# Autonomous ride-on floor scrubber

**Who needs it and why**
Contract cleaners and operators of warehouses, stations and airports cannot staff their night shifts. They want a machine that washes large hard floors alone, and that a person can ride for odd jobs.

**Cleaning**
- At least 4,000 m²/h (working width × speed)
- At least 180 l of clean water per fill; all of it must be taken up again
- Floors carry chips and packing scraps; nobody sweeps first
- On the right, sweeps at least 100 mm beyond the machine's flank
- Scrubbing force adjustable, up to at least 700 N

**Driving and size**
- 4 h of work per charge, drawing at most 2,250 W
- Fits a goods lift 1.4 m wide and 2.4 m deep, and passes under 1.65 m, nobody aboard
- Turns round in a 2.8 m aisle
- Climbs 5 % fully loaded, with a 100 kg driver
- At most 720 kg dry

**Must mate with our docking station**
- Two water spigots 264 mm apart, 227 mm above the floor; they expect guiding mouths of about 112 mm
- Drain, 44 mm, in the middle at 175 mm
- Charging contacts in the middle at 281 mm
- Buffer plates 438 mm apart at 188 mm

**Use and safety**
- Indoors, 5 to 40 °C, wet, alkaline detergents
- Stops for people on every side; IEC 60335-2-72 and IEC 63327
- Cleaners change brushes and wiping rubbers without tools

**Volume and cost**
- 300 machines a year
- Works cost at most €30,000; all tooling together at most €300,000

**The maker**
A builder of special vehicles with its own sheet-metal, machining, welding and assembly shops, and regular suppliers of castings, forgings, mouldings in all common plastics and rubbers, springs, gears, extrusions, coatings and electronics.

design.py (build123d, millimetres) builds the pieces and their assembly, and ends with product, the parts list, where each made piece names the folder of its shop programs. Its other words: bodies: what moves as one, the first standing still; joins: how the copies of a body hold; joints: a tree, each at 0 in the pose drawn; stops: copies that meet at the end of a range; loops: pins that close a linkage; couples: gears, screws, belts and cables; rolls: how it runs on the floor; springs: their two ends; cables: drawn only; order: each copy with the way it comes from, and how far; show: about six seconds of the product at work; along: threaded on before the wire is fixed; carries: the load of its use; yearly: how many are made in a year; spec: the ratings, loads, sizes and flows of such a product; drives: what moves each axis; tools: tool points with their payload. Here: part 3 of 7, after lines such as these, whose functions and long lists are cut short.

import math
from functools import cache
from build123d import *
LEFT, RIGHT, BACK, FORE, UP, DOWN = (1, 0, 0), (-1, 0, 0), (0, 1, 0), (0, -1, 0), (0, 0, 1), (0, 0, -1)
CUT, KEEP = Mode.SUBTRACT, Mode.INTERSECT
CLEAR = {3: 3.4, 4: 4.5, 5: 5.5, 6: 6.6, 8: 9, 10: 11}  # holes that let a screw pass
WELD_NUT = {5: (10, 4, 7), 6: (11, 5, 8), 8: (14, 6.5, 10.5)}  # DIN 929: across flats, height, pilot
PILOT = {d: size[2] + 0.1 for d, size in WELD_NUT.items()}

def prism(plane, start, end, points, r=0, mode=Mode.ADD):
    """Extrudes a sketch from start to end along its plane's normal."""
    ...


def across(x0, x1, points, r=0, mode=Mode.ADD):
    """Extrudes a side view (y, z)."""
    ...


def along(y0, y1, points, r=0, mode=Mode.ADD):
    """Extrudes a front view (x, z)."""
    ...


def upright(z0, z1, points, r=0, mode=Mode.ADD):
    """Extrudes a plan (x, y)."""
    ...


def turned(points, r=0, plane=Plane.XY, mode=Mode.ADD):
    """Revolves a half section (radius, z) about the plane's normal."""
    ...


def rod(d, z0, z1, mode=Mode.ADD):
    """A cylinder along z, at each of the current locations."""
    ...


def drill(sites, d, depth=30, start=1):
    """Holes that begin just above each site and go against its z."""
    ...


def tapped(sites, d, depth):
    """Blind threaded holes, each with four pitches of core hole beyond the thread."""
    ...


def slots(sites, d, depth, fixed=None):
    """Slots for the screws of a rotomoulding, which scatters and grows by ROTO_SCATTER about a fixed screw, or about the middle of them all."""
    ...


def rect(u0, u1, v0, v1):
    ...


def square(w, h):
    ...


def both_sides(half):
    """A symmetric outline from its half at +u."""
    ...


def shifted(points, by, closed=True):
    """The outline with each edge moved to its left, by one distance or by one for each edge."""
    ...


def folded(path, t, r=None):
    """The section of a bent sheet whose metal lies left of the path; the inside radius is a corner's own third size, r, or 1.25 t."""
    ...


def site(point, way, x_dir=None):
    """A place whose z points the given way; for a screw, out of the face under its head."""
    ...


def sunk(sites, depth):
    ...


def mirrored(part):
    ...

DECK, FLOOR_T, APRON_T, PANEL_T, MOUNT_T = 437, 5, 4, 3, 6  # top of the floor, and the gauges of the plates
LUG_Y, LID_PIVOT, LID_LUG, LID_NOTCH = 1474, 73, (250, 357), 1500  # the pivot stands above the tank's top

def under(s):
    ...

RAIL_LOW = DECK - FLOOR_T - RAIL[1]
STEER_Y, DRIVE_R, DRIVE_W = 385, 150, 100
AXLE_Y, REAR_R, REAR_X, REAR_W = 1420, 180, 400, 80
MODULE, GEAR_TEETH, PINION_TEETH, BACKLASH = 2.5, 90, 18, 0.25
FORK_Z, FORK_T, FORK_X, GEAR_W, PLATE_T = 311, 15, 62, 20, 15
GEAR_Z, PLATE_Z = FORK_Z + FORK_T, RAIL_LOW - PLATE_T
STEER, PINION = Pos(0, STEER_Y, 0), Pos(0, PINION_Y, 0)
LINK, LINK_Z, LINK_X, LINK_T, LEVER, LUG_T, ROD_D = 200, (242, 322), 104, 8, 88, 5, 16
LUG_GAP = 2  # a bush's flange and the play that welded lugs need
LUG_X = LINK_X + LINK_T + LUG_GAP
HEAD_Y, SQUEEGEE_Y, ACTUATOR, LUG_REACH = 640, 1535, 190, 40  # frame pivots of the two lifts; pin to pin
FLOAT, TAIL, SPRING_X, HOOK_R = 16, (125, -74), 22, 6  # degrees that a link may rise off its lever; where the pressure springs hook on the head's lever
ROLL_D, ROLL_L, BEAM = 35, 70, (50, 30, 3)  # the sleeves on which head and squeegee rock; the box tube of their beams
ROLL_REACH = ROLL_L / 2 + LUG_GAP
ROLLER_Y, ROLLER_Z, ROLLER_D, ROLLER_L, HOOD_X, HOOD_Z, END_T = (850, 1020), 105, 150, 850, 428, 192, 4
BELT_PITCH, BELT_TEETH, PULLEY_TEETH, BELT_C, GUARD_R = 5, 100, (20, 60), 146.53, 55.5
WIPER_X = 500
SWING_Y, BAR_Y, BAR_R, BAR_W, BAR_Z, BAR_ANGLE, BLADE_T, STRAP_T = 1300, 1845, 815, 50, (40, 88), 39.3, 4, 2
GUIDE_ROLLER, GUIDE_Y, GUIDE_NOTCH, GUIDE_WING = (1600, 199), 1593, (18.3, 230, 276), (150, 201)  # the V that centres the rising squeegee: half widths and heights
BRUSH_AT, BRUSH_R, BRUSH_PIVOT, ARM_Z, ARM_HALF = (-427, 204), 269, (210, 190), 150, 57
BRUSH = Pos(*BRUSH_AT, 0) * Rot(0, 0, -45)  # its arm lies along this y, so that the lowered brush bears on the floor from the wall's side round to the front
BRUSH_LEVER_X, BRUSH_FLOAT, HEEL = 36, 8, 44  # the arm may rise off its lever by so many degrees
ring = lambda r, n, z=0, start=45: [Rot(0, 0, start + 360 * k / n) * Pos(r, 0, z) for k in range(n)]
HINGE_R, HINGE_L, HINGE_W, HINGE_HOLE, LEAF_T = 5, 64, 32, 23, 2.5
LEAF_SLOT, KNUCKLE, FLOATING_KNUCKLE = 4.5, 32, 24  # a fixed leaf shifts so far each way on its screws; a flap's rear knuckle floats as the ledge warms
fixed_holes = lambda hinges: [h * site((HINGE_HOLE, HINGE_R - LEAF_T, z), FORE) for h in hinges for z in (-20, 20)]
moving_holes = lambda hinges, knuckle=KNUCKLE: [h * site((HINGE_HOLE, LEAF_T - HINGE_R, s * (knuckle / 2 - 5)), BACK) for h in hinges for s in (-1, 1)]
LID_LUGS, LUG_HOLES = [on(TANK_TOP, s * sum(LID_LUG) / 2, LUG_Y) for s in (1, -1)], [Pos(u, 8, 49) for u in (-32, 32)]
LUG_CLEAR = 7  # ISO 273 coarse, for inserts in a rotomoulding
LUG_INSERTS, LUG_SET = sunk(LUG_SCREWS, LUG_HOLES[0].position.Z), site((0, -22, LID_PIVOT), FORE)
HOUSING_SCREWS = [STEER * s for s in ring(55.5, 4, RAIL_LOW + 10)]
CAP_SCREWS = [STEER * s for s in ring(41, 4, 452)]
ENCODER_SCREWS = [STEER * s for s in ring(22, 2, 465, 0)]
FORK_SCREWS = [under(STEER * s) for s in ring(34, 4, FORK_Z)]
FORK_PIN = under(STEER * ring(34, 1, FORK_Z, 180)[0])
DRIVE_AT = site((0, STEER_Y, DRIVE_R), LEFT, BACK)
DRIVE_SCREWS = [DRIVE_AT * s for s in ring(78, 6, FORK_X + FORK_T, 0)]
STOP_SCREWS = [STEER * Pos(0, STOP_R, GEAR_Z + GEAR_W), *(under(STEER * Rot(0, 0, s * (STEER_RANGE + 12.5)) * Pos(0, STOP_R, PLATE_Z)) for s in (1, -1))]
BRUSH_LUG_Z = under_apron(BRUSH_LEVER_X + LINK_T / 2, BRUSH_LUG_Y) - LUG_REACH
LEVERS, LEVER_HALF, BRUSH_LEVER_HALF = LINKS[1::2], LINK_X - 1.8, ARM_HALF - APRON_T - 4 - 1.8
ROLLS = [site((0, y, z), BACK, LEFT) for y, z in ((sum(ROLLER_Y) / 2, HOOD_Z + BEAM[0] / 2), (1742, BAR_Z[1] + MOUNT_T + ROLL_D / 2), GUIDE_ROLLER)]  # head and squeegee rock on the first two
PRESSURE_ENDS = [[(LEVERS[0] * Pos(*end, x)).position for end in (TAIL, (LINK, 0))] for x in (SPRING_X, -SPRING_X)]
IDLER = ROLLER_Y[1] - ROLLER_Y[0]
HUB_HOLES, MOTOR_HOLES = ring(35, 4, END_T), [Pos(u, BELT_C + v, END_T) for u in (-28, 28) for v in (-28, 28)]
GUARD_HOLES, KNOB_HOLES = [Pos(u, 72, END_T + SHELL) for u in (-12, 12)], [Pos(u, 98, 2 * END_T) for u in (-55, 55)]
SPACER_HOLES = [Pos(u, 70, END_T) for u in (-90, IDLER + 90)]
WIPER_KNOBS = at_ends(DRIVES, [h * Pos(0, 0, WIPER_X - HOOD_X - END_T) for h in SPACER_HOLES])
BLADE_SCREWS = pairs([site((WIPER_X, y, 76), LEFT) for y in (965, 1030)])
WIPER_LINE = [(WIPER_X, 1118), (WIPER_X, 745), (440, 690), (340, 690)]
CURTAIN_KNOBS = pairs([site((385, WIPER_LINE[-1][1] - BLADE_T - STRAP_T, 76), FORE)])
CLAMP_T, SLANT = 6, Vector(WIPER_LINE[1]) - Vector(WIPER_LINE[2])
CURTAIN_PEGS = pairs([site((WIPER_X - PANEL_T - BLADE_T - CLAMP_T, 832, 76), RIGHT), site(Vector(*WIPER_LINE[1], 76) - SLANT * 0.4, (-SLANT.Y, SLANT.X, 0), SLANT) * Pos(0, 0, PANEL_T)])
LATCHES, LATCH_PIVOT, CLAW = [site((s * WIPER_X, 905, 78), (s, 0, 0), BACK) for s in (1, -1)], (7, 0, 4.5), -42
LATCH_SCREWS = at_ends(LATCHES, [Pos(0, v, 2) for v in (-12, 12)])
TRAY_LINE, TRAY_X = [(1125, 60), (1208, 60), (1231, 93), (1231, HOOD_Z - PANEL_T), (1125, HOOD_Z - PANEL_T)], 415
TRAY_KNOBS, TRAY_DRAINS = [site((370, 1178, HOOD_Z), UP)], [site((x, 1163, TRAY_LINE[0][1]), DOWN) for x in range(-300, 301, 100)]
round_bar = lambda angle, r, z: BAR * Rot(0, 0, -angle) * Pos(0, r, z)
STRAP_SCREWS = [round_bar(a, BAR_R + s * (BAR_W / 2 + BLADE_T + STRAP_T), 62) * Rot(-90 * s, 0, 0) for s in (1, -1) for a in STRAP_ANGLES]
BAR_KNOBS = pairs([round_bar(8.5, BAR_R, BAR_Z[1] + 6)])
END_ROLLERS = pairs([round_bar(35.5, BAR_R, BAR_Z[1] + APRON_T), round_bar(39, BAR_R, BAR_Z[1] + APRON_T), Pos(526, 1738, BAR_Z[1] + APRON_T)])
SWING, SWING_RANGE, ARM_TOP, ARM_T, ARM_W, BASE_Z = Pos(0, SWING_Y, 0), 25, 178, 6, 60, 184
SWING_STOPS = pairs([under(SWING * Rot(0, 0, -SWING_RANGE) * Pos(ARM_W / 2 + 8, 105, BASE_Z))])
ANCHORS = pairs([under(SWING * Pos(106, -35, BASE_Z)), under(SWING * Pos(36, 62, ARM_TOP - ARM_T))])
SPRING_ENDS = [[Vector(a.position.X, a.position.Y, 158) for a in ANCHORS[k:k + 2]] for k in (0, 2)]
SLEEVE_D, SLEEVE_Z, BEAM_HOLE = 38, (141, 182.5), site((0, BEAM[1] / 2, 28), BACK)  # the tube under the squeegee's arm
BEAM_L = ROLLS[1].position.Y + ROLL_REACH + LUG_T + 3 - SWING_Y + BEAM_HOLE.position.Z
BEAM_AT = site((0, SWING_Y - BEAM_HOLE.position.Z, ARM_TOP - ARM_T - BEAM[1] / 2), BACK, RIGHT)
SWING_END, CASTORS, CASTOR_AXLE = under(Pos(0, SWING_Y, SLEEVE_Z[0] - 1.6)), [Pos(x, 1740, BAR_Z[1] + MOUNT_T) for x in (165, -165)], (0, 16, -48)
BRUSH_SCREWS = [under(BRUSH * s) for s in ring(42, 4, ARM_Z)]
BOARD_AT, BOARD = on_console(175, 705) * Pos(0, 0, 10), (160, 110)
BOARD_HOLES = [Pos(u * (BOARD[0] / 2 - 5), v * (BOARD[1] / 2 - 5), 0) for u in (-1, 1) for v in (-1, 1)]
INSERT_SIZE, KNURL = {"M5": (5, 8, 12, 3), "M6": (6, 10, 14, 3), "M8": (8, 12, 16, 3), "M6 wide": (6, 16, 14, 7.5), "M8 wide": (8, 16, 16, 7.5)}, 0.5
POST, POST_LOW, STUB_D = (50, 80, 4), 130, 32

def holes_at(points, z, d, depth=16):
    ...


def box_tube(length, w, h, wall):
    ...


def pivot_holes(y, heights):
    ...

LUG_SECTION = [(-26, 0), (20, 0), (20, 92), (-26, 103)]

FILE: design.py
@cache
def make_lid_lug():
    half = (LID_LUG[1] - LID_LUG[0]) / 2
    with BuildPart() as p:
        across(-half, half, LUG_SECTION)
        drill([site((half, 0, LID_PIVOT), LEFT)], 12.1, 2 * half + 1)
        drill(LUG_HOLES, LUG_CLEAR, 50)
        drill(LUG_HOLES, 11, 0, 60)
        drill(sunk([LUG_SET], -4), 6, 24)
    return p.part


# ---------------------------------------------------------------- steering and axles
def involute_teeth(teeth, z0, z1):
    """Spur teeth at 20 degrees, the first centred on +x."""
    pitch, pressure = MODULE * teeth / 2, math.radians(20)
    base, root, tip = pitch * math.cos(pressure), pitch - 1.25 * MODULE, pitch + MODULE
    involute = lambda a: math.tan(a) - a
    half = lambda r: (math.pi * MODULE - 2 * BACKLASH) / (4 * pitch) + involute(pressure) - involute(math.acos(min(1, base / r)))
    start = max(base, root + 0.3 * MODULE)
    edges = []
    for k in range(teeth):
        at = lambda r, a: Vector(r * math.cos(a + 2 * math.pi * k / teeth), r * math.sin(a + 2 * math.pi * k / teeth), z0)
        foot = half(start) + 0.2 * MODULE / root
        for s in (-1, 1):
            edges += [Edge.make_line(at(root, s * foot), at(start, s * half(start))), Edge.make_spline([at(r, s * half(r)) for r in (start, (start + pitch) / 2, pitch, (pitch + tip) / 2, tip)])]
        edges += [Edge.make_three_point_arc(at(tip, -half(tip)), at(tip, 0), at(tip, half(tip))), Edge.make_line(at(root, foot), at(root, 2 * math.pi / teeth - foot))]
    return extrude(Face(Wire(edges)), z1 - z0, dir=UP)


def make_fork():
    x = FORK_X + FORK_T
    with BuildPart() as p:
        along(-95, 95, folded([(x, 50), (x, GEAR_Z), (-55, GEAR_Z)], FORK_T, 27))
        across(-60, 80, [(-70, GEAR_Z + 1), (-70, 265), (-95, 215), (-95, DRIVE_R - 95, 94.9), (95, DRIVE_R - 95, 94.9), (95, 215), (70, 265), (70, GEAR_Z + 1)], mode=KEEP)
        holes_at([(0, 0)], GEAR_Z, 40.3)
        drill([STEER.inverse() * DRIVE_AT * Pos(0, 0, x)], 132, FORK_T + 1)
        drill([STEER.inverse() * s for s in FORK_SCREWS + DRIVE_SCREWS], CLEAR[8], FORK_T + 1)
        drill([STEER.inverse() * FORK_PIN], 8.2, FORK_T + 1)
    return p.part


GEAR_BLANK = rect(20.025, MODULE * (GEAR_TEETH + 2) / 2, GEAR_Z, GEAR_Z + GEAR_W)


def make_steering_gear():
    with BuildPart() as p:
        involute_teeth(GEAR_TEETH, GEAR_Z, GEAR_Z + GEAR_W)
        rod(2 * GEAR_BLANK[0][0], GEAR_Z, GEAR_Z + GEAR_W, CUT)
        drill([STEER.inverse() * s for s in FORK_SCREWS], CLEAR[8], FORK_T + GEAR_W + 1)
        drill([STEER.inverse() * STOP_SCREWS[0]], 10, 21)
        drill([STEER.inverse() * FORK_PIN], 8.05, FORK_T + GEAR_W + 1)
    return p.part


PINION_Z, PINION_BORE, PINION_KEY = (GEAR_Z - 2, GEAR_Z + GEAR_W + 2), 19, (6.08, 12.4)  # the keyway is DIN 6885, 6 D10
PINION_BLANK = rect(PINION_BORE / 2 + 0.01, MODULE * (PINION_TEETH + 2) / 2, *PINION_Z)


def make_pinion():
    with BuildPart() as p:
        involute_teeth(PINION_TEETH, *PINION_Z)
        rod(2 * PINION_BLANK[0][0], *PINION_Z, CUT)
        upright(*PINION_Z, rect(0, PINION_KEY[1], -PINION_KEY[0] / 2, PINION_KEY[0] / 2), mode=CUT)
    return p.part


# Taper roller bearing 30207
TAPER_BORE = 35  # bore
TAPER_OD = 72  # outside diameter
TAPER_T = 18.25  # width in all, back to back
TAPER_B = 17  # width of the inner ring
TAPER_CW = 15  # width of the outer ring
TAPER_RI = 1.5  # inner ring: corner radius at the back, smallest
TAPER_RO = 1.5  # outer ring: corner radius at the back, smallest
TAPER_ROLLER = 8.7  # roller diameter, middle
TAPER_N = 17  # rollers
TAPER_ANGLE = 13.856  # outer raceway from the axis
TAPER_LEAN = 11.931  # roller axis from the shaft's axis
TAPER_APEX = -117.359  # height where the cones meet
TAPER_S = 129.395  # from there to the roller's middle
TAPER_Z, HOUSING_TOP = (RAIL_LOW, 411.75), 446
CUP_SEAT, RING_SEAT, CONE_SEAT = 35.98, 23.493, 17.507  # radii that are a press fit on outer rings of 72 and 47, and in the lower cone
CONE_LIGHT = 17.502  # the upper cone's fit is light, so that the nut can draw it down
FLANGE_Z, NUT_Z = GEAR_Z + GEAR_W, TAPER_Z[1] + TAPER_T
# Half sections (radius, z) of the turned pieces: outside from the first end to the second, then the bore back.
KINGPIN = [(0, FORK_Z + 1), (19, FORK_Z + 1), (20, FORK_Z + 2), (20, FLANGE_Z), (43, FLANGE_Z), (43, FLANGE_Z + 10), (22.5, FLANGE_Z + 10), (22.5, TAPER_Z[0] - 1), (21.5, TAPER_Z[0]),
           (CONE_SEAT, TAPER_Z[0]), (CONE_SEAT, TAPER_Z[0] + TAPER_T), (CONE_LIGHT, TAPER_Z[0] + TAPER_T), (CONE_LIGHT, NUT_Z - 4), (16.4, NUT_Z - 4), (16.4, NUT_Z - 1), (17.5, NUT_Z - 1), (17.5, NUT_Z + 10), (16.3, NUT_Z + 11.2), (0, NUT_Z + 11.2)]
STEERING_HOUSING = [(36.5, PLATE_Z), (43.2, PLATE_Z), (44, PLATE_Z + 0.8), (44, RAIL_LOW), (65, RAIL_LOW), (65, RAIL_LOW + 10), (46, RAIL_LOW + 10), (46, HOUSING_TOP), (36.5, HOUSING_TOP),
                    (CUP_SEAT, HOUSING_TOP - 0.5), (CUP_SEAT, TAPER_Z[1]), (31, TAPER_Z[1]), (31, TAPER_Z[0] + TAPER_T), (CUP_SEAT, TAPER_Z[0] + TAPER_T), (CUP_SEAT, PLATE_Z + 0.5)]
STEERING_CAP = [(8, HOUSING_TOP - 2), (35.4, HOUSING_TOP - 2), (35.9, HOUSING_TOP - 1.5), (35.9, HOUSING_TOP), (46, HOUSING_TOP), (46, HOUSING_TOP + 6), (8, HOUSING_TOP + 6)]
STUB_AXLE = [(0, -103), (15, -103), (STUB_D / 2, -102), (STUB_D / 2, -35), (12.5, -35), (12.5, 33.5), (11.5, 34.5), (0, 34.5)]
WHEEL_SPACER = [(12.6, -20), (15.5, -20), (15.5, 20), (12.6, 20)]
HOLDER_AT, KINGPIN_THREAD = Pos(0, 0, KINGPIN[-1][1]), (35, 1.5)
MAGNET, HOLDER_H, HOLDER_STEM, AIR_GAP = (8, 3), 5.5, 8, 3  # an aluminium holder keeps the magnet out of the steel: 60 mT reach the encoder
MAGNET_HOLDER = [(0, 0.5 - HOLDER_STEM), (3.5, 0.5 - HOLDER_STEM), (4, 1 - HOLDER_STEM), (4, 0), (6, 0), (6, HOLDER_H), (0, HOLDER_H)]


def turned_piece(section):
    with BuildPart() as p:
        turned(section)
    return p.part


def make_kingpin():
    with BuildPart() as p:
        turned(KINGPIN)
        drill([STEER.inverse() * s for s in FORK_SCREWS], 8, FORK_T + GEAR_W + 11)
        drill([HOLDER_AT], 8.1, HOLDER_STEM)
        drill([STEER.inverse() * FORK_PIN], 8.05, FORK_T + GEAR_W + 11)
    return p.part


def make_magnet_holder():
    with BuildPart() as p:
        turned(MAGNET_HOLDER)
        drill([Pos(0, 0, HOLDER_H)], MAGNET[0] + 0.1, MAGNET[1])
    return p.part


def make_steering_housing():
    with BuildPart() as p:
        turned(STEERING_HOUSING)
        drill([STEER.inverse() * s for s in HOUSING_SCREWS], CLEAR[8], 11)
        tapped([STEER.inverse() * s for s in sunk(CAP_SCREWS, 6)], 5, 12)
    return p.part


def make_steering_cap():
    with BuildPart() as p:
        turned(STEERING_CAP)
        drill([STEER.inverse() * s for s in CAP_SCREWS], CLEAR[5], 7)
        drill([STEER.inverse() * s for s in ENCODER_SCREWS], 4, 22)
    return p.part


@cache
def make_stub_axle():
    with BuildPart() as p:
        turned(STUB_AXLE)
        tapped([Pos(0, 0, STUB_AXLE[-1][1])], 10, 22)
    return p.part


@cache
def make_wheel_spacer():
    return turned_piece(WHEEL_SPACER)


# ---------------------------------------------------------------- the two parallel lifts
TUBE_AT, LINK_TUBE, BUSH_D, GUIDE_TOP = 60, (30, 4), 18, 335


def clipped_rod(reach):
    """A pivot rod with a groove for a DIN 6799 clip beyond each lug."""
    groove, r = reach + LUG_T + 0.5, ROD_D / 2
    half = [(r, groove), (6, groove), (6, groove + 1.35), (r, groove + 1.35), (r, groove + 4), (r - 1, groove + 5), (0, groove + 5)]
    return [(u, -z) for u, z in half[::-1]] + half


LINK_ROD, BRUSH_PIN, ROLL_ROD = clipped_rod(LUG_X), clipped_rod(ARM_HALF + LUG_GAP), clipped_rod(ROLL_REACH)


def bushed_tube(d, bore, half):
    """A tube with a seat for a bush in each end."""
    end = [(bore / 2, half - 9), (BUSH_D / 2, half - 9), (BUSH_D / 2, half - 0.5), (BUSH_D / 2 + 0.5, half), (d / 2, half)]
    return [(r, -z) for r, z in end[::-1]] + end


LEVER_TUBE, BRUSH_LEVER_TUBE, ROLL_SLEEVE = bushed_tube(25, 17, LEVER_HALF), bushed_tube(25, 17, BRUSH_LEVER_HALF), bushed_tube(ROLL_D, 17, ROLL_L / 2)
HOOK_END = [(6, SPRING_X - 2.5), (4.5, SPRING_X - 2.5), (4.5, SPRING_X + 2.5), (6, SPRING_X + 2.5), (6, SPRING_X + 7), (5, SPRING_X + 8), (0, SPRING_X + 8)]
HOOK_PIN = [(r, -z) for r, z in HOOK_END[::-1]] + HOOK_END
EYE_W, SPACER = 21, (22, 2.5)  # the turnbuckle's eyes, and the tube that keeps each beside its lug
EYE_X = LUG_X - 0.5 - EYE_W / 2
SPACER_X = (0.5 - LUG_X, EYE_X - EYE_W / 2 - 0.5)
LID_PIN = [(0, -240), (5, -240), (6, -239), (6, -1), (5, 0), (0, 0)]


@cache
def make_link_rod():
    return turned_piece(LINK_ROD)


def make_brush_rod():
    return turned_piece(BRUSH_PIN)


@cache
def make_roll_rod():
    return turned_piece(ROLL_ROD)


@cache
def make_roll_sleeve():
    return turned_piece(ROLL_SLEEVE)


@cache
def make_lever_tube():
    return turned_piece(LEVER_TUBE)


def make_hook_pin():
    return turned_piece(HOOK_PIN)


@cache
def make_link_spacer():
    return make_ring(SPACER[0] - 2 * SPACER[1], SPACER[0], *SPACER_X)


@cache
def make_lid_pin():
    return turned_piece(LID_PIN)


@cache
def make_link_bar():
    with BuildPart() as p:
        upright(0, LINK_T, rect(-20, LINK + 20, -20, 20), 20)
        holes_at([(0, 0), (LINK, 0)], LINK_T, BUSH_D)
        holes_at([(TUBE_AT, 0)], LINK_T, 9)  # vents the tube
    return p.part


@cache
def make_link_tube():
    with BuildPart() as p:
        rod(LINK_TUBE[0], -LINK_X, LINK_X)
        rod(LINK_TUBE[0] - 2 * LINK_TUBE[1], -LINK_X, LINK_X, CUT)
    return p.part


def lever_plate(low):
    """A lever turns freely on the upper link's rod. The link's tube lies in its jaw, and can rise off it by FLOAT."""
    r = LINK_TUBE[0] / 2 + 0.05
    upper = lambda u, v: tuple((Rot(0, 0, FLOAT) * Pos(u, v)).position)[:2]
    with BuildPart() as p:
        upright(-LINK_T / 2, LINK_T / 2, [(-13, LEVER + 13, 12), (-24, -24, 22), (45, -38, 20), *low, (41, -r, 4), (*upper(41, r), 4), (*upper(74, r), 4), (*upper(74, r + 14), 6), (16, 58, 10), (13, LEVER + 13, 12)])
        holes_at([(0, 0)], LINK_T / 2, 2 * LEVER_TUBE[0][0] + 0.3)
        holes_at([(0, LEVER)], LINK_T / 2, 10.2)
    return p.part


def make_lever():
    """Its tail pulls the head down by two springs, so the actuator sets the brushes' pressure and not their height."""
    u, v = TAIL
    with BuildPart() as p:
        add(lever_plate([(104, -38, 6), (u - 13, v - 14, 10), (u + 15, v - 14, 12), (u + 15, v + 14, 10), (105, -LINK_TUBE[0] / 2 - 0.05, 15)]))
        holes_at([TAIL], LINK_T / 2, 12.2)
    return p.part


def make_squeegee_lever():
    """At work it stands clear of the link, and the squeegee runs on its castors. Its tail carries the centring guide."""
    tail, low = SQUEEGEE_Y - GUIDE_Y, GUIDE_NOTCH[2] + 4 - LINK_Z[1]
    with BuildPart() as p:
        add(lever_plate([(78, -32, 6), (78, -LINK_TUBE[0] / 2 - 0.05, 4)]))
        upright(-LINK_T / 2, LINK_T / 2, [(tail, low), (-30, low, 20), (0, -26), (-16, 0), (-12, 40), (tail, GUIDE_TOP - LINK_Z[1])])
    return p.part


def make_centring_guide():
    """It comes down as the lever lifts, and brings the arm's roller into its notch: the swing is locked before the end rollers reach the skirts."""
    (half, mouth, top), (wing, tip) = GUIDE_NOTCH, GUIDE_WING
    with BuildPart() as p:
        along(GUIDE_Y, GUIDE_Y + MOUNT_T, both_sides([(half, top, half - 0.1), (half, mouth, 3), (wing, tip, 4), (wing, tip + 22, 6), (30, GUIDE_TOP, 10)]))
    return p.part


@cache
def make_link_lug():
    with BuildPart() as p:
        across(0, LUG_T, [(-24, HOOD_Z), (80, HOOD_Z), (80, HOOD_Z + 12, 5), (20, LINK_Z[1] + 20, 18), (-20, LINK_Z[1] + 20, 18)])
        pivot_holes(0, LINK_Z)
    return p.part


ROLL_RANGES = {"head": 2, "squeegee": 3}


@cache
def make_head_lug():
    """It straddles the hood's beam, and its foot stops the head's rocking."""
    _, y, z = ROLLS[0].position - Vector(0, HEAD_Y + LINK, 0)
    foot, back, arch = HOOD_Z + LUG_X * math.tan(math.radians(ROLL_RANGES["head"])) + 0.3, y + ROLL_REACH + LUG_T + 5, z + BEAM[0] / 2 + 7
    with BuildPart() as p:
        across(0, LUG_T, [(-22, foot), (y - 20, foot), (y - 20, arch, 4), (y + 20, arch, 4), (y + 20, foot), (back, foot), (back, arch + 30, 12), (70, arch + 34, 20), (20, LINK_Z[1] + 20, 18), (-20, LINK_Z[1] + 20, 18)])
        pivot_holes(0, LINK_Z)
    return p.part


@cache
def make_yoke_plate():
    with BuildPart() as p:
        upright(0, LUG_T, rect(-LUG_X, LUG_X, -36, 19))
        holes_at([(0, 0)], LUG_T, ROD_D + 0.25)
    return p.part

# ---------------------------------------------------------------- brush head but for its wipers
NIPPLE_X, HOOD_BEAM_HOLE = 145, site((0, BEAM[1] / 2, HOOD_X), BACK)
SPRAY, SPRAY_AT = (15, 15, 1.5), site((-HOOD_X, 757.5, 108), LEFT, BACK)
JETS, SPRAY_INLET = [site((0, -SPRAY[1] / 2, HOOD_X + x), FORE) for x in range(-385, 386, 70)], site((0, SPRAY[1] / 2, HOOD_X + NIPPLE_X), BACK)
NIPPLE_AT = Pos(NIPPLE_X, SPRAY_AT.position.Y, SPRAY_AT.position.Z + SPRAY[1] / 2)
NIPPLE = [(2.5, -1.5), (3.9, -1.5), (3.9, 0), (5.5, 0), (5.5, 8), (4.5, 8), (4.5, 22), (4, 26), (2.5, 26)]
ROLLER_HOUSING = [(24, -44), (29, -44), (29, -8), (42, -8), (42, 0), (26, 0), (26, 3.5), (25.5, 4), (24, 4), (RING_SEAT, 3.5), (RING_SEAT, -10), (20.5, -10), (20.5, -22), (RING_SEAT, -22), (RING_SEAT, -43.5)]
ROLLER_SHAFT, CROSS_PIN, SHAFT_KEY = [(0, -75), (11, -75), (13, -73), (13, -37), (12.5, -36), (10, -36), (10, 19.5), (9, 20.5), (0, 20.5)], site((13, 0, -62), LEFT), site((10, 0, 12.5), LEFT, UP)
ROLLER_SPACER = [(10.1, -22), (13, -22), (13, -10), (10.1, -10)]
IDLER_PIN = [(0, -19.8), (9.2, -19.8), (10, -19), (10, -6), (13, -6), (13, END_T), (10, END_T), (10, 2 * END_T + 2), (9, 2 * END_T + 3), (0, 2 * END_T + 3)]
WIPER_REACH = WIPER_X - PANEL_T - HOOD_X - END_T
WIPER_POST = [(0, -END_T), (5, -END_T), (5, 0), (8, 0), (8, WIPER_REACH), (0, WIPER_REACH)]
IDLER_HUB = [(20.5, -30), (43, -30), (44.9, -28), (44.9, 1), (50, 1), (50, 3), (24, 3), (RING_SEAT, 2.5), (RING_SEAT, -20), (20.5, -20)]  # the roller has 4 of end float


def make_hood():
    with BuildPart() as p:
        across(-HOOD_X, HOOD_X, folded([(TRAY_LINE[2][0] + 3, HOOD_Z), (805, HOOD_Z), (765, 150), (765, 75)], PANEL_T))
        drill(TRAY_KNOBS, CLEAR[8], 4)
    return p.part


def make_hood_beam():
    with BuildPart() as p:
        box_tube(2 * HOOD_X, *BEAM)
        drill([HOOD_BEAM_HOLE], ROLL_D + 0.2, BEAM[1] + 1)
    return p.part


def make_tray_shelf():
    front, bottom, knee, back, top = TRAY_LINE[0][0] - 3, TRAY_LINE[0][1] - 2, TRAY_LINE[1][0] + 2, TRAY_LINE[2][0] + 3, HOOD_Z
    with BuildPart() as p:
        across(-HOOD_X, HOOD_X, folded([(back, top), (back, TRAY_LINE[2][1] - 1), (knee, bottom), (front, bottom), (front, bottom + 22)], STRAP_T))
        drill(sunk(TRAY_DRAINS, -5), 14, 5)
    return p.part


@cache
def make_end_plate():
    gap = ROLLER_D / 2 + 3
    with BuildPart() as p:
        upright(0, END_T, [(-102, -45), (IDLER + 102, -45), (IDLER + 102, 112), (108, 112), (108, 142), (62, 142), (62, BELT_C + 62, 40), (-62, BELT_C + 62, 40), (-62, 112), (-102, 112)], 5)
        rod(2 * GUARD_R + 2, 0, END_T)  # this lobe shuts the belt case, and meets a bump before the guard does
        upright(0, END_T, [(IDLER - gap, -60), (IDLER + gap, -60), (IDLER + gap, gap, gap), (IDLER - gap, gap, gap)], mode=CUT)  # the other roller slides out here
        holes_at([(0, 0)], END_T, 52.3)
        drill(HUB_HOLES, CLEAR[6], 5)
        for hole, d in (*((h, CLEAR[6]) for h in MOTOR_HOLES), (Pos(0, BELT_C, END_T), 41)):  # slots to tension the belt
            prism(Plane(hole), -5, 1, square(d, d + 6), d / 2, CUT)
        drill(GUARD_HOLES, 4, 8)
        drill(SPACER_HOLES, 10.2, 5)
        drill([Pos(IDLER, 0, 0) * h for h in KNOB_HOLES], PILOT[8], 9)
    return p.part


@cache
def make_idler_plate():
    with BuildPart() as p:
        upright(END_T, 2 * END_T, rect(-80, 80, -45, 112), 12)
        holes_at([(0, 0)], 2 * END_T, 20.2)
        drill(KNOB_HOLES, CLEAR[8], 5)
    return p.part


def make_spray_bar():
    with BuildPart() as p:
        box_tube(2 * HOOD_X, *SPRAY)
        drill(JETS, 2, 3)
        drill([SPRAY_INLET], 8.1, 3)
    return p.part


def make_spray_nipple():
    return turned_piece(NIPPLE)


@cache
def make_roller_housing():
    with BuildPart() as p:
        turned(ROLLER_HOUSING)
        drill(sunk(HUB_HOLES, END_T), 6, 9, 0)
    return p.part


@cache
def make_roller_shaft():
    with BuildPart() as p:
        turned(ROLLER_SHAFT)
        tapped([Pos(0, 0, ROLLER_SHAFT[-1][1])], 8, 16)
        drill([CROSS_PIN], 8.05, 27)
        prism(Plane(SHAFT_KEY), -3.5, 1, square(14, 6), 3, CUT)  # DIN 6885 A 6 x 6 x 14
    return p.part


@cache
def make_roller_spacer():
    return turned_piece(ROLLER_SPACER)


@cache
def make_idler_pin():
    with BuildPart() as p:
        turned(IDLER_PIN)
        tapped([under(Pos(0, 0, IDLER_PIN[0][1]))], 8, 16)
    return p.part


@cache
def make_idler_hub():
    return turned_piece(IDLER_HUB)


@cache
def make_wiper_post():
    with BuildPart() as p:
        turned(WIPER_POST)
        tapped([Pos(0, 0, WIPER_REACH)], 8, 16)
    return p.part


WIPER_BEND, WIPER_LOW = 12, 62
WIPER_BITE = 8  # the side blades reach so far below the rollers, and fold over on the floor
CURTAIN_LINE = [(WIPER_X, 872), *WIPER_LINE[1:-1], (WIPER_LINE[-1][0] + 20, WIPER_LINE[-1][1])]


@cache
def make_left_carrier():
    with BuildPart() as p:
        upright(WIPER_LOW, 192, folded(WIPER_LINE[::-1], PANEL_T, WIPER_BEND))
        drill(WIPER_KNOBS[:2], CLEAR[8], 4)
        drill(BLADE_SCREWS[:2], CLEAR[6], 10)
        drill(CURTAIN_PEGS[:2], 6, 14)
        drill(CURTAIN_KNOBS[:1], PILOT[8], 10)
        drill(LATCH_SCREWS[:2], 3, 6)
    return p.part


def make_right_carrier():
    return mirrored(make_left_carrier())


@cache
def make_side_blade():
    x, lip = WIPER_X - PANEL_T, ROLLER_Z - ROLLER_D / 2 - WIPER_BITE
    with BuildPart() as p:
        across(x - BLADE_T, x, [(724, lip), (1105, lip), (1105, 90), (760, 90), (760, 48), (724, 48)], 5)
        drill(BLADE_SCREWS[:2] + CURTAIN_PEGS[:1], CLEAR[6], 14)
    return p.part


@cache
def make_blade_strap():
    x = WIPER_X - PANEL_T - BLADE_T
    with BuildPart() as p:
        across(x - CLAMP_T, x, rect(770, 1095, WIPER_LOW, 90), 3)
        drill(BLADE_SCREWS[:2], 6, 20)
        drill(CURTAIN_PEGS[:1], CLEAR[6], 7)
    return p.part


@cache
def make_left_curtain():
    with BuildPart() as p:
        upright(34, 92, folded(CURTAIN_LINE, BLADE_T, WIPER_BEND + PANEL_T))
        across(300, 600, [(670, 20), (900, 20), (900, 34), (870, 34), (760, 48), (670, 48)], mode=CUT)
        drill(CURTAIN_PEGS[:2], CLEAR[6], 20)
        drill(CURTAIN_KNOBS[:1], CLEAR[8], 7)
    return p.part


def make_right_curtain():
    return mirrored(make_left_curtain())


@cache
def make_left_curtain_strap():
    with BuildPart() as p:
        upright(WIPER_LOW, 90, folded(shifted(CURTAIN_LINE, BLADE_T, closed=False), STRAP_T, WIPER_BEND + PANEL_T + BLADE_T))
        drill(CURTAIN_PEGS[:1], CLEAR[8], 20)
        drill(CURTAIN_KNOBS[:1], CLEAR[8], 3)
        prism(Plane(CURTAIN_PEGS[1]), -12, 0, square(24, 12), 6, CUT)
        prism(Plane(LATCHES[0]), 0, 8, rect(CLAW - 7, CLAW + 0.1, -6.5, 6.5), 0.5, CUT)  # the latch's claw draws the strap tight by this window
    return p.part


def make_right_curtain_strap():
    return mirrored(make_left_curtain_strap())


def make_brush_arm():
    y, z = BRUSH_PIVOT
    with BuildPart() as p:
        along(-54, y + HEEL + 4, folded([(-ARM_HALF, z + 20), (-ARM_HALF, ARM_Z), (ARM_HALF, ARM_Z), (ARM_HALF, z + 20)], APRON_T))
        across(-60, 60, [(-60, 185), (y - 110, 185), (y - 30, z + 20), (y + 20, z + 20), (y + HEEL + 4, 185), (y + 60, 185), (y + 60, 300), (-60, 300)], mode=CUT)
        drill([site((ARM_HALF, y, z), LEFT)], BUSH_D, 2 * ARM_HALF + 1)
        holes_at([(0, 0)], ARM_Z + APRON_T, 30)
        drill([BRUSH.inverse() * s for s in BRUSH_SCREWS], CLEAR[6], 5)
    return p.part


def make_brush_lever_tube():
    return turned_piece(BRUSH_LEVER_TUBE)


def make_brush_lever():
    """Its heel bears on the arm's floor and sets the brush's height; over a bump the arm rises off it, as far as the toe."""
    floor, top = ARM_Z + APRON_T + 0.05 - BRUSH_PIVOT[1], BRUSH_LUG_Z - BRUSH_PIVOT[1]
    toe = lambda u: tuple((Rot(0, 0, -BRUSH_FLOAT) * Pos(u, floor)).position)[:2]
    with BuildPart() as p:
        upright(-LINK_T / 2, LINK_T / 2, [(-13, top + 13, 12), (*toe(-36), 3), (*toe(-24), 3), (0, floor + 8, 10), (HEEL - 12, floor, 3), (HEEL, floor, 3), (HEEL, floor + 12, 6), (22, 8, 20), (13, top + 13, 12)])
        holes_at([(0, 0)], LINK_T / 2, 2 * BRUSH_LEVER_TUBE[0][0] + 0.3)
        holes_at([(0, top)], LINK_T / 2, 10.2)
    return p.part


# ---------------------------------------------------------------- squeegee
BAR_WALL, BAR_ROOF, BAR_NOSE, NECK_R, NECK_TOP = 9, 12, 5, 23, 130  # the bar runs on straight for BAR_NOSE before its round ends
SLEEVE = [(14.5, SLEEVE_Z[0]), (SLEEVE_D / 2, SLEEVE_Z[0]), (SLEEVE_D / 2, SLEEVE_Z[1]), (14.5, SLEEVE_Z[1]), (14, SLEEVE_Z[1] - 0.5), (14, SLEEVE_Z[0] + 0.5)]
SWING_PIN = [(0, SWING_END.position.Z), (11.5, SWING_END.position.Z), (12.48, SWING_END.position.Z + 1), (12.48, HOOD_Z), (17.5, HOOD_Z), (17.5, HOOD_Z + 6), (0, HOOD_Z + 6)]
BLADE_Z, STRAP_Z, NOTCH, NOTCH_ANGLES = (15, 84), (42, 78), (10, 12), range(-33, 34, 6)
NECK = round_bar(0, BAR_R, 0)


def make_squeegee_base():
    with BuildPart() as p:
        upright(BASE_Z, HOOD_Z, rect(-125, 125, SWING_Y - 50, SWING_Y + 98), 4)
        holes_at([(0, SWING_Y)], HOOD_Z, 25.2)
        drill(SWING_STOPS, 10.2, 9)
        drill(ANCHORS[::2], 6, 9)
    return p.part


def make_squeegee_arm():
    with BuildPart() as p:
        upright(ARM_TOP - ARM_T, ARM_TOP, both_sides([(32, SWING_Y - 32, 20), (46, SWING_Y + 40, 20), (46, SWING_Y + 72, 8), (ARM_W / 2, SWING_Y + 90, 8), (ARM_W / 2, SWING_Y + 140, 8)]))
        holes_at([(0, SWING_Y)], ARM_TOP, SLEEVE_D + 0.2)
        drill(ANCHORS[1::2], 6, 7)
    return p.part


@cache
def make_roll_cheek():  # its foot stops the squeegee's rocking
    top, foot = BEAM_AT.position.Z - BEAM[1] / 2 - ROLLS[1].position.Z, ROLL_D / 2 - 30 * math.tan(math.radians(ROLL_RANGES["squeegee"])) - 0.05
    with BuildPart() as p:
        upright(0, LUG_T, both_sides([(20, -top), (30, foot)]))
        holes_at([(0, 0)], LUG_T, ROD_D + 0.25)
    return p.part


@cache
def make_guide_lug():
    foot = GUIDE_ROLLER[1] - BEAM_AT.position.Z - BEAM[1] / 2
    with BuildPart() as p:
        upright(0, LUG_T, both_sides([(14, -14, 13), (15, foot)]))
        holes_at([(0, 0)], LUG_T, ROD_D + 0.25)
    return p.part


def make_bar_holder():
    with BuildPart() as p:
        upright(BAR_Z[1], BAR_Z[1] + MOUNT_T, both_sides([(45, 1692, 10), (185, 1722, 18), (185, 1765, 15), (145, 1805, 8), (145, 1860, 8), (28, 1860), (28, BAR_Y - 28, 27)]))
        for x, y, _ in (s.position for s in BAR_KNOBS):  # open slots let the bar pull off when it catches on something
            upright(BAR_Z[1], BAR_Z[1] + MOUNT_T, rect(x - 4.5, x + 4.5, y - 4.5, 1880), 4.5, CUT)
        drill(CASTORS, 10, MOUNT_T + 1)
    return p.part


def make_swing_pin():
    with BuildPart() as p:
        turned(SWING_PIN)
        tapped([under(Pos(0, 0, SWING_PIN[0][1]))], 10, 22)
    return p.part


def make_arm_beam():
    with BuildPart() as p:
        box_tube(BEAM_L, *BEAM)
        drill([BEAM_HOLE], SLEEVE_D + 0.2, BEAM[1] + 1)
    return p.part


def make_swing_sleeve():
    return turned_piece(SLEEVE)


def arc_strip(r0, r1, angle):
    """The plan of a strip round the bar's centre, reaching so many degrees each way."""
    at = lambda r, a: round_bar(a, r, 0).position
    return Face(Wire([Edge.make_three_point_arc(at(r0, -angle), at(r0, 0), at(r0, angle)), Edge.make_line(at(r0, angle), at(r1, angle)),
                      Edge.make_three_point_arc(at(r1, angle), at(r1, 0), at(r1, -angle)), Edge.make_line(at(r1, -angle), at(r0, -angle))]))


def bar_plan(half, z):
    """The bar's outline with its round ends, so far from its middle line."""
    end = lambda s, u, v: (round_bar(s * BAR_ANGLE, BAR_R, z) * Pos(s * u, v)).position
    edges = [Edge.make_three_point_arc(end(-1, 0, v), round_bar(0, BAR_R + v, z).position, end(1, 0, v)) for v in (-half, half)]
    for s in (1, -1):
        edges += [*(Edge.make_line(end(s, 0, v), end(s, BAR_NOSE, v)) for v in (-half, half)), Edge.make_three_point_arc(end(s, BAR_NOSE, -half), end(s, BAR_NOSE + half, 0), end(s, BAR_NOSE, half))]
    return Face(Wire(edges))


def bar_core():
    """What the sand leaves hollow: the suction channel and the neck's bore, both drafted from the channel's roof."""
    roof, half = BAR_Z[1] - BAR_ROOF, BAR_W / 2 - BAR_WALL - 1.5
    with BuildPart(mode=Mode.PRIVATE) as p:
        loft([bar_plan(half + 1.3, BAR_Z[0] - 1), bar_plan(half, roof)], ruled=True)
        fillet(p.faces().sort_by(Axis.Z)[-1].edges(), 3)
        turned([(0, roof), (16.5, roof), (17.6, NECK_TOP + 1), (0, NECK_TOP + 1)], plane=Plane(NECK))
    return p.part


def bar_neck():
    turned([(0, BAR_Z[1]), (NECK_R, BAR_Z[1]), (NECK_R, BAR_Z[1] + 3.5), (22, NECK_TOP), (0, NECK_TOP)], plane=Plane(NECK))


def make_squeegee_bar():
    with BuildPart() as p:
        extrude(bar_plan(BAR_W / 2, BAR_Z[0]), BAR_Z[1] - BAR_Z[0], dir=UP)
        bar_neck()
        add(bar_core(), mode=CUT)
        drill(sunk(STRAP_SCREWS, BLADE_T + STRAP_T), 6, 14)
        drill(BAR_KNOBS, 8, 20)
        drill(END_ROLLERS[:2] + END_ROLLERS[3:5], 6, 18)
    return p.part


def rear_strip(gap, t, z0, z1):
    """A strip that lies on the bar's rear face."""
    r = BAR_R + BAR_W / 2 + gap
    extrude(Pos(0, 0, z0) * arc_strip(r, r + t, BAR_ANGLE - 0.02), z1 - z0, dir=UP)
    drill(STRAP_SCREWS[:6], CLEAR[6], 7)


def front_strip(gap, t, z0, z1):
    """A strip that lies on the bar's front face and wraps both its ends, up to the rear strip: the suction chamber is shut all round."""
    extrude(bar_plan(BAR_W / 2 + gap + t, z0), z1 - z0, dir=UP)
    extrude(bar_plan(BAR_W / 2 + gap, z0), z1 - z0, dir=UP, mode=CUT)
    extrude(Pos(0, 0, z0) * arc_strip(BAR_R, BAR_R + BAR_W, BAR_ANGLE), z1 - z0, dir=UP, mode=CUT)
    drill(STRAP_SCREWS[6:], CLEAR[6], 7)


def make_rear_blade():
    with BuildPart() as p:
        rear_strip(0, BLADE_T, *BLADE_Z)
    return p.part


def make_front_blade():
    with BuildPart() as p:
        front_strip(0, BLADE_T, *BLADE_Z)
        with Locations(*(round_bar(a, BAR_R - BAR_W / 2, BLADE_Z[0]) for a in NOTCH_ANGLES)):  # water and air pass these notches
            Box(NOTCH[0], 20, 2 * NOTCH[1], mode=CUT)
    return p.part


def make_rear_strap():
    with BuildPart() as p:
        rear_strip(BLADE_T, STRAP_T, *STRAP_Z)
    return p.part


def make_front_strap():
    with BuildPart() as p:
        front_strip(BLADE_T, STRAP_T, *STRAP_Z)
    return p.part


@cache
def make_roller_plate():
    with BuildPart() as p:
        upright(BAR_Z[1], BAR_Z[1] + APRON_T, shifted([tuple(s.position) for s in END_ROLLERS[:3]], -14), 14)
        drill(END_ROLLERS[:2], CLEAR[6], 5)
        drill(END_ROLLERS[2:3], 6.1, 5)
    return p.part


SPRING_D, SPRING_WIRE, SPRING_L = 18, 2, (SPRING_ENDS[0][1] - SPRING_ENDS[0][0]).length - 10


@cache
def make_centring_spring():
    with BuildPart() as p:
        rod(SPRING_D, 0, SPRING_L)
        rod(SPRING_D - 2 * SPRING_WIRE, 0, SPRING_L, CUT)
    return p.part


PRESSURE_D, PRESSURE_WIRE, PRESSURE_L = 33, 3.6, (PRESSURE_ENDS[0][1] - PRESSURE_ENDS[0][0]).length - HOOK_R - ROD_D / 2


@cache
def make_pressure_spring():
    return make_ring(PRESSURE_D - 2 * PRESSURE_WIRE, PRESSURE_D, 0, PRESSURE_L)


def make_board():
    with BuildPart() as p:
        upright(0, 1.6, square(*BOARD), 3)
        drill(BOARD_HOLES, 3.2, 1, 3)
    return p.part


# ---------------------------------------------------------------- standard parts
BUTTON_HEADS = {3: (5.7, 1.65, 2), 4: (7.6, 2.2, 2.5), 5: (9.5, 2.75, 3), 6: (10.5, 3.3, 4), 8: (14, 4.4, 5)}  # diameter, height, key
CAP_HEADS = {4: (7, 3), 5: (8.5, 4), 6: (10, 5), 8: (13, 6), 10: (16, 8)}


def hexagon(flats, z0, z1, mode=Mode.ADD):
    r = flats / math.sqrt(3)
    upright(z0, z1, [(r * math.cos(k * math.pi / 3), r * math.sin(k * math.pi / 3)) for k in range(6)], mode=mode)


@cache
def make_button_screw(d, length):
    head, high, key = BUTTON_HEADS[d]
    with BuildPart() as p:
        turned([(0, -length), (d / 2, -length), (d / 2, 0), (head / 2, 0), (head / 2, 0.15 * high), (0.38 * head, 0.66 * high), (0.62 * key, high), (0, high)])
        hexagon(key, 0.35 * high, high, CUT)
    return p.part


@cache
def make_flange_screw(d, length):
    with BuildPart() as p:
        add(make_button_screw(d, length))
        rod({4: 9.4, 6: 13.6}[d], 0, 0.2 * d)
        hexagon(BUTTON_HEADS[d][2], 0.35 * BUTTON_HEADS[d][1], d, CUT)
    return p.part


@cache
def make_cap_screw(d, length):
    head, key = CAP_HEADS[d]
    with BuildPart() as p:
        turned([(0, -length), (d / 2, -length), (d / 2, 0), (head / 2, 0), (head / 2, 0.9 * d), (0.45 * head, d), (0, d)])
        hexagon(key, d / 2, d, CUT)
    return p.part


@cache
def make_shoulder_screw(shoulder, length, d, thread):
    """ISO 7379; the shoulder stands on z = 0."""
    with BuildPart() as p:
        turned([(0, -thread), (d / 2, -thread), (d / 2, 0), (shoulder / 2 - 0.02, 0), (shoulder / 2 - 0.02, length), (0.8 * shoulder, length), (0.8 * shoulder, length + 0.7 * shoulder), (0, length + 0.7 * shoulder)])
        hexagon(shoulder / 2, length + 0.2 * shoulder, length + shoulder, CUT)
    return p.part


@cache
def make_ring(bore, outside, z0, z1):
    """A washer, seal, disc or the ring of a bearing."""
    with BuildPart() as p:
        rod(outside, z0, z1)
        if bore:
            rod(bore, z0, z1, CUT)
    return p.part


@cache
def make_ball_ring(seat, parting, width):
    """One ring of a deep-groove ball bearing; the inner one carries the balls, which run in the outer one's groove."""
    groove = [(parting, width * 0.7), (parting + 2.5, width / 2, 2), (parting, width * 0.3)]
    return turned_piece([(seat, 0), (seat, width), (parting, width), *groove, (parting, 0)])


def make_taper_outer_ring():
    slope = math.tan(math.radians(TAPER_ANGLE))
    with BuildPart() as ring:
        Cylinder(TAPER_OD / 2, TAPER_CW, align=(Align.CENTER, Align.CENTER, Align.MIN))
        fillet(ring.edges().filter_by(GeomType.CIRCLE).sort_by(Axis.Z)[0], TAPER_RO)
        Cone(0.04 - TAPER_APEX * slope, 0.04 + (TAPER_CW - TAPER_APEX) * slope, TAPER_CW, align=(Align.CENTER, Align.CENTER, Align.MIN), mode=Mode.SUBTRACT)
    return ring.part


def make_taper_inner_ring():
    half = math.radians(TAPER_ANGLE - TAPER_LEAN)  # the roller's own taper
    slope = math.tan(math.radians(TAPER_LEAN) - half)
    long = 0.68 * TAPER_B
    low, high = TAPER_T - 0.87 * TAPER_B, TAPER_T - 0.19 * TAPER_B  # the raceway lies between two ribs
    r_low, r_high = (low - TAPER_APEX) * slope + 0.05, (high - TAPER_APEX) * slope + 0.05
    cage = (TAPER_BORE + TAPER_OD) / 4 + 0.2 * TAPER_ROLLER
    flare = 0.41 * TAPER_B * math.tan(math.radians(TAPER_LEAN))
    with BuildPart() as ring:
        with Locations((0, 0, (low + high) / 2)):
            Cone(cage - flare, cage + flare, 0.82 * TAPER_B)
            Cone(cage - flare - 0.12 * TAPER_ROLLER, cage + flare - 0.12 * TAPER_ROLLER, 0.82 * TAPER_B, mode=Mode.SUBTRACT)
        with Locations(*[Rot(0, 0, 360 * k / TAPER_N) * Pos(0, 0, TAPER_APEX) * Rot(0, TAPER_LEAN, 0) * Pos(0, 0, TAPER_S) for k in range(TAPER_N)]):
            Cone((TAPER_S - long / 2) * math.tan(half), (TAPER_S + long / 2) * math.tan(half), long)
        with BuildSketch(Plane.XZ):
            Polygon((TAPER_BORE / 2, TAPER_T - TAPER_B), (r_low + 0.12 * TAPER_ROLLER, TAPER_T - TAPER_B), (r_low + 0.12 * TAPER_ROLLER, low), (r_low, low), (r_high, high),
                    (r_high + 0.35 * TAPER_ROLLER, high), (r_high + 0.35 * TAPER_ROLLER, TAPER_T), (TAPER_BORE / 2, TAPER_T), align=None)
        revolve(axis=Axis.Z)
        fillet(ring.edges().filter_by(GeomType.CIRCLE).group_by(Axis.Z)[-1].sort_by(SortBy.RADIUS)[0], TAPER_RI)
    return ring.part


@cache
def make_nut(d, flats, high):
    with BuildPart() as p:
        hexagon(flats, 0, high)
        rod(d, 0, high, CUT)
    return p.part


@cache
def make_weld_nut(d):
    flats, high, pilot = WELD_NUT[d]
    with BuildPart() as p:
        add(make_nut(d, flats, high))
        add(make_ring(d + 0.5, pilot, -0.8, 0))
    return p.part


@cache
def make_stiff_nut(d, flats, high, collar):
    """ISO 7040, with its nylon ring."""
    with BuildPart() as p:
        add(make_nut(d, flats, high))
        add(make_ring(d, 0.9 * flats, high, collar))
    return p.part


@cache
def make_grommet(hole, wall, seals_on=None):  # one that seals has a membrane round its cable
    r = hole / 2
    mouth = [(r - 2, 1), (seals_on / 2, 1), (seals_on / 2, 2)] if seals_on else [(r - 2, 2)]
    return turned_piece([*mouth, (r + 3, 2, 1), (r + 3, 0), (r, 0), (r, -wall), (r + 2, -wall), (r, -wall - 2), (r - 2, -wall - 2)])


def make_lock_nut():
    with BuildPart() as p:
        turned([(17.5, 0), (22, 0), (26, 3), (26, 8), (17.5, 8)])
        with PolarLocations(26, 4):
            Box(4, 5, 20, mode=CUT)
    return p.part


@cache
def make_insert(kind):
    d, hole, depth, _ = INSERT_SIZE[kind]
    r, length = hole / 2, depth - 1
    return turned_piece([(d / 2, -length), (r - 1, -length), (r, 2 - length), (r, 0), (d / 2, 0)])


@cache
def make_standoff(d, flats, length, stud):
    with BuildPart() as p:
        hexagon(flats, 0, length)
        rod(d, -stud, 0)
        rod(d, length, length - min(2.2 * d, length - 3), CUT)
    return p.part


@cache
def make_clip(groove, outside, t):
    with BuildPart() as p:
        rod(outside, 0, t)
        rod(groove, 0, t, CUT)
        upright(0, t, both_sides([(0.42 * groove, 0), (0.42 * groove, 0.3 * groove), (0.32 * outside, outside)]), mode=CUT)
    return p.part


@cache
def make_bush(shaft, outside, length, flange):
    return turned_piece([(shaft / 2 + 0.03, -length), (outside / 2, -length), (outside / 2, 0), (flange / 2, 0), (flange / 2, 1.3), (shaft / 2 + 0.03, 1.3)])


def make_turnbuckle():
    """As the squeegee's lower link it sets the bar's pitch."""
    with BuildPart() as p:
        with Locations(site((0, 0, 0), LEFT)):
            rod(16, 15, LINK - 15)
            rod(24, 62, LINK - 62)
        for u in (52, LINK - 60):
            prism(Plane.YZ, u, u + 8, [(13.8 * math.cos(k * math.pi / 3), 13.8 * math.sin(k * math.pi / 3)) for k in range(6)])
        with Locations((0, 0, 0), (LINK, 0, 0)):
            rod(42, -8.5, 8.5)
            rod(22, -EYE_W / 2, EYE_W / 2)
            rod(ROD_D + 0.05, -EYE_W, EYE_W, CUT)
    return p.part


@cache
def make_thumb_screw(length):
    return turned_piece([(0, -length), (3, -length), (3, 0), (6, 0), (6, 8, 1.5), (12, 10), (12, 15, 1), (0, 15)])


@cache
def make_castor_stem():
    return turned_piece([(0, -18), (17, -18), (17, -13), (5, -13), (5, 18), (0, 18)])


@cache
def make_castor_fork():
    _, y, z = CASTOR_AXLE
    with BuildPart() as p:
        rod(34, -21, -18.05)
        for x in (-12, 10):
            across(x, x + 2, [(-11, -20), (11, -20), (y + 8, z + 6), (y + 8, z - 8, 6), (y - 8, z - 8, 6)])
        with Locations(site(CASTOR_AXLE, LEFT)):
            rod(6, -12, 12)
    return p.part


@cache
def make_castor_wheel():
    return turned_piece([(3.05, -9.5), (25, -9.5, 4), (25, 9.5, 4), (3.05, 9.5)])


@cache
def make_clevis_pin():
    return turned_piece([(0, -14), (4.2, -14), (5, -13.2), (5, -11.35), (4, -11.35), (4, -10.3), (5, -10.3), (5, 10), (7, 10), (7, 13), (0, 13)])


@cache
def make_key():
    with BuildPart() as p:
        upright(-3.5, 2.5, square(14, 6), 3)
    return p.part


@cache
def make_spring_anchor(length):
    return turned_piece([(0, -6), (3, -6), (3, 0), (5, 0), (5, length - 2), (2.5, length - 1.5), (2.5, length + 1.5), (5, length + 2), (5, length + 6), (0, length + 6)])


@cache
def make_star_knob():
    with BuildPart() as p:
        turned([(0, -16), (4, -16), (4, 0), (9, 0), (9, 11), (20, 15), (20, 25, 4), (0, 25)])
        with PolarLocations(23, 6):
            rod(14, 10, 26, CUT)
    return p.part


@cache
def make_fixed_leaf():
    """It has the two outer knuckles of the loose-pin hinge."""
    half = HINGE_L / 2
    with BuildPart() as p:
        rod(2 * HINGE_R, -half, half)
        upright(-half, half, rect(0, HINGE_W, HINGE_R - LEAF_T, HINGE_R))
        upright(-KNUCKLE / 2 - 0.2, KNUCKLE / 2 + 0.2, square(2 * HINGE_R + 3, 20), mode=CUT)
        rod(5.05, -half, half, CUT)
        for hole in fixed_holes([Location()]):
            prism(Plane(hole.position, UP, FORE), -LEAF_T, 0, square(CLEAR[5] + 2 * LEAF_SLOT, CLEAR[5]), CLEAR[5] / 2, CUT)
    return p.part


@cache
def make_moving_leaf(knuckle):
    half = knuckle / 2
    with BuildPart() as p:
        rod(2 * HINGE_R, -half, half)
        upright(-half, half, rect(0, HINGE_W, LEAF_T - HINGE_R, -HINGE_R))
        rod(5.2, -half, half, CUT)
        drill(moving_holes([Location()], knuckle), CLEAR[5], LEAF_T, 0)
    return p.part


@cache
def make_hinge_pin():
    return turned_piece([(0, -HINGE_L / 2), (2.55, -HINGE_L / 2), (2.55, HINGE_L / 2), (4, HINGE_L / 2), (4, HINGE_L / 2 + 2), (0, HINGE_L / 2 + 2)])


def make_catch():
    with BuildPart() as p:
        upright(0, 4, rect(-17, 18, -29, 29), 4)
        upright(0, 76, rect(0, 18, -13, 13), 3)
        slots([Pos(-9, v, 4) for v in (-22, 22)], 5, 5)
    return p.part


def make_strike():
    return turned_piece([(0, -8), (2.5, -8), (2.5, 0), (8, 0), (8, 2), (0, 2)])


@cache
def make_latch():
    with BuildPart() as p:
        upright(0, 2, square(26, 32), 4)
        for v in (-8, 6.1):
            along(v, v + 1.9, [(-4, 2), (13, 2), (13, 12, 4), (2, 12, 3)])
        with Locations(site(LATCH_PIVOT, BACK)):
            rod(2.5, -8, 8)
        drill([Pos(0, v, 2) for v in (-12, 12)], CLEAR[3], 3)
    return p.part


@cache
def make_latch_lever():
    """Its claw lies in the strap's window, and its nose keeps the strap on the pegs; the pull passes over the pivot and holds it shut."""
    low, high = BLADE_T + 0.1, BLADE_T + STRAP_T
    with BuildPart() as p:
        along(-6, 6, [(CLAW - 4, low), (CLAW, low), (CLAW, high), (-12, high), (4, 2.3), (8, 2.3), (26, 11), (24, 14), (8, 11), (-6, 15, 3), (CLAW - 4, 10)])
        with Locations(site(LATCH_PIVOT, BACK)):
            rod(2.6, -8, 8, CUT)
    return p.part


# ---------------------------------------------------------------- wheels, drives and brushes, as bought
def make_wheel_drive():
    with BuildPart() as p:
        turned([(0, -30), (65, -30), (65, FORK_X - 12), (88, FORK_X - 12), (88, FORK_X), (65, FORK_X), (65, 180, 3), (55, 180), (55, 210, 3), (30, 210), (30, 222, 3), (0, 222)])
        drill(ring(78, 6, FORK_X, 0), 8, 12, 0)
    return p.part


def make_drive_wheel():
    w = DRIVE_W / 2
    return turned_piece([(0, 8 - w), (100, 8 - w), (110, -w), (DRIVE_R, -w, 14), (DRIVE_R, w, 14), (110, w), (100, w - 4), (65.05, w - 4), (65.05, -30.05), (0, -30.05)])


@cache
def make_rear_wheel():
    w = REAR_W / 2
    tread = [corner for z in (-21, -7, 7, 21) for corner in ((REAR_R, z - 2), (REAR_R - 4, z - 1.5), (REAR_R - 4, z + 1.5), (REAR_R, z + 2))]
    dish = [(128, w), (120, 14), (46, 14), (40, 35), (25.993, 35), (25.993, 20), (23, 20)]
    return turned_piece([*((r, -z) for r, z in dish[::-1]), (REAR_R, -w, 8), *tread, (REAR_R, w, 8), *dish])
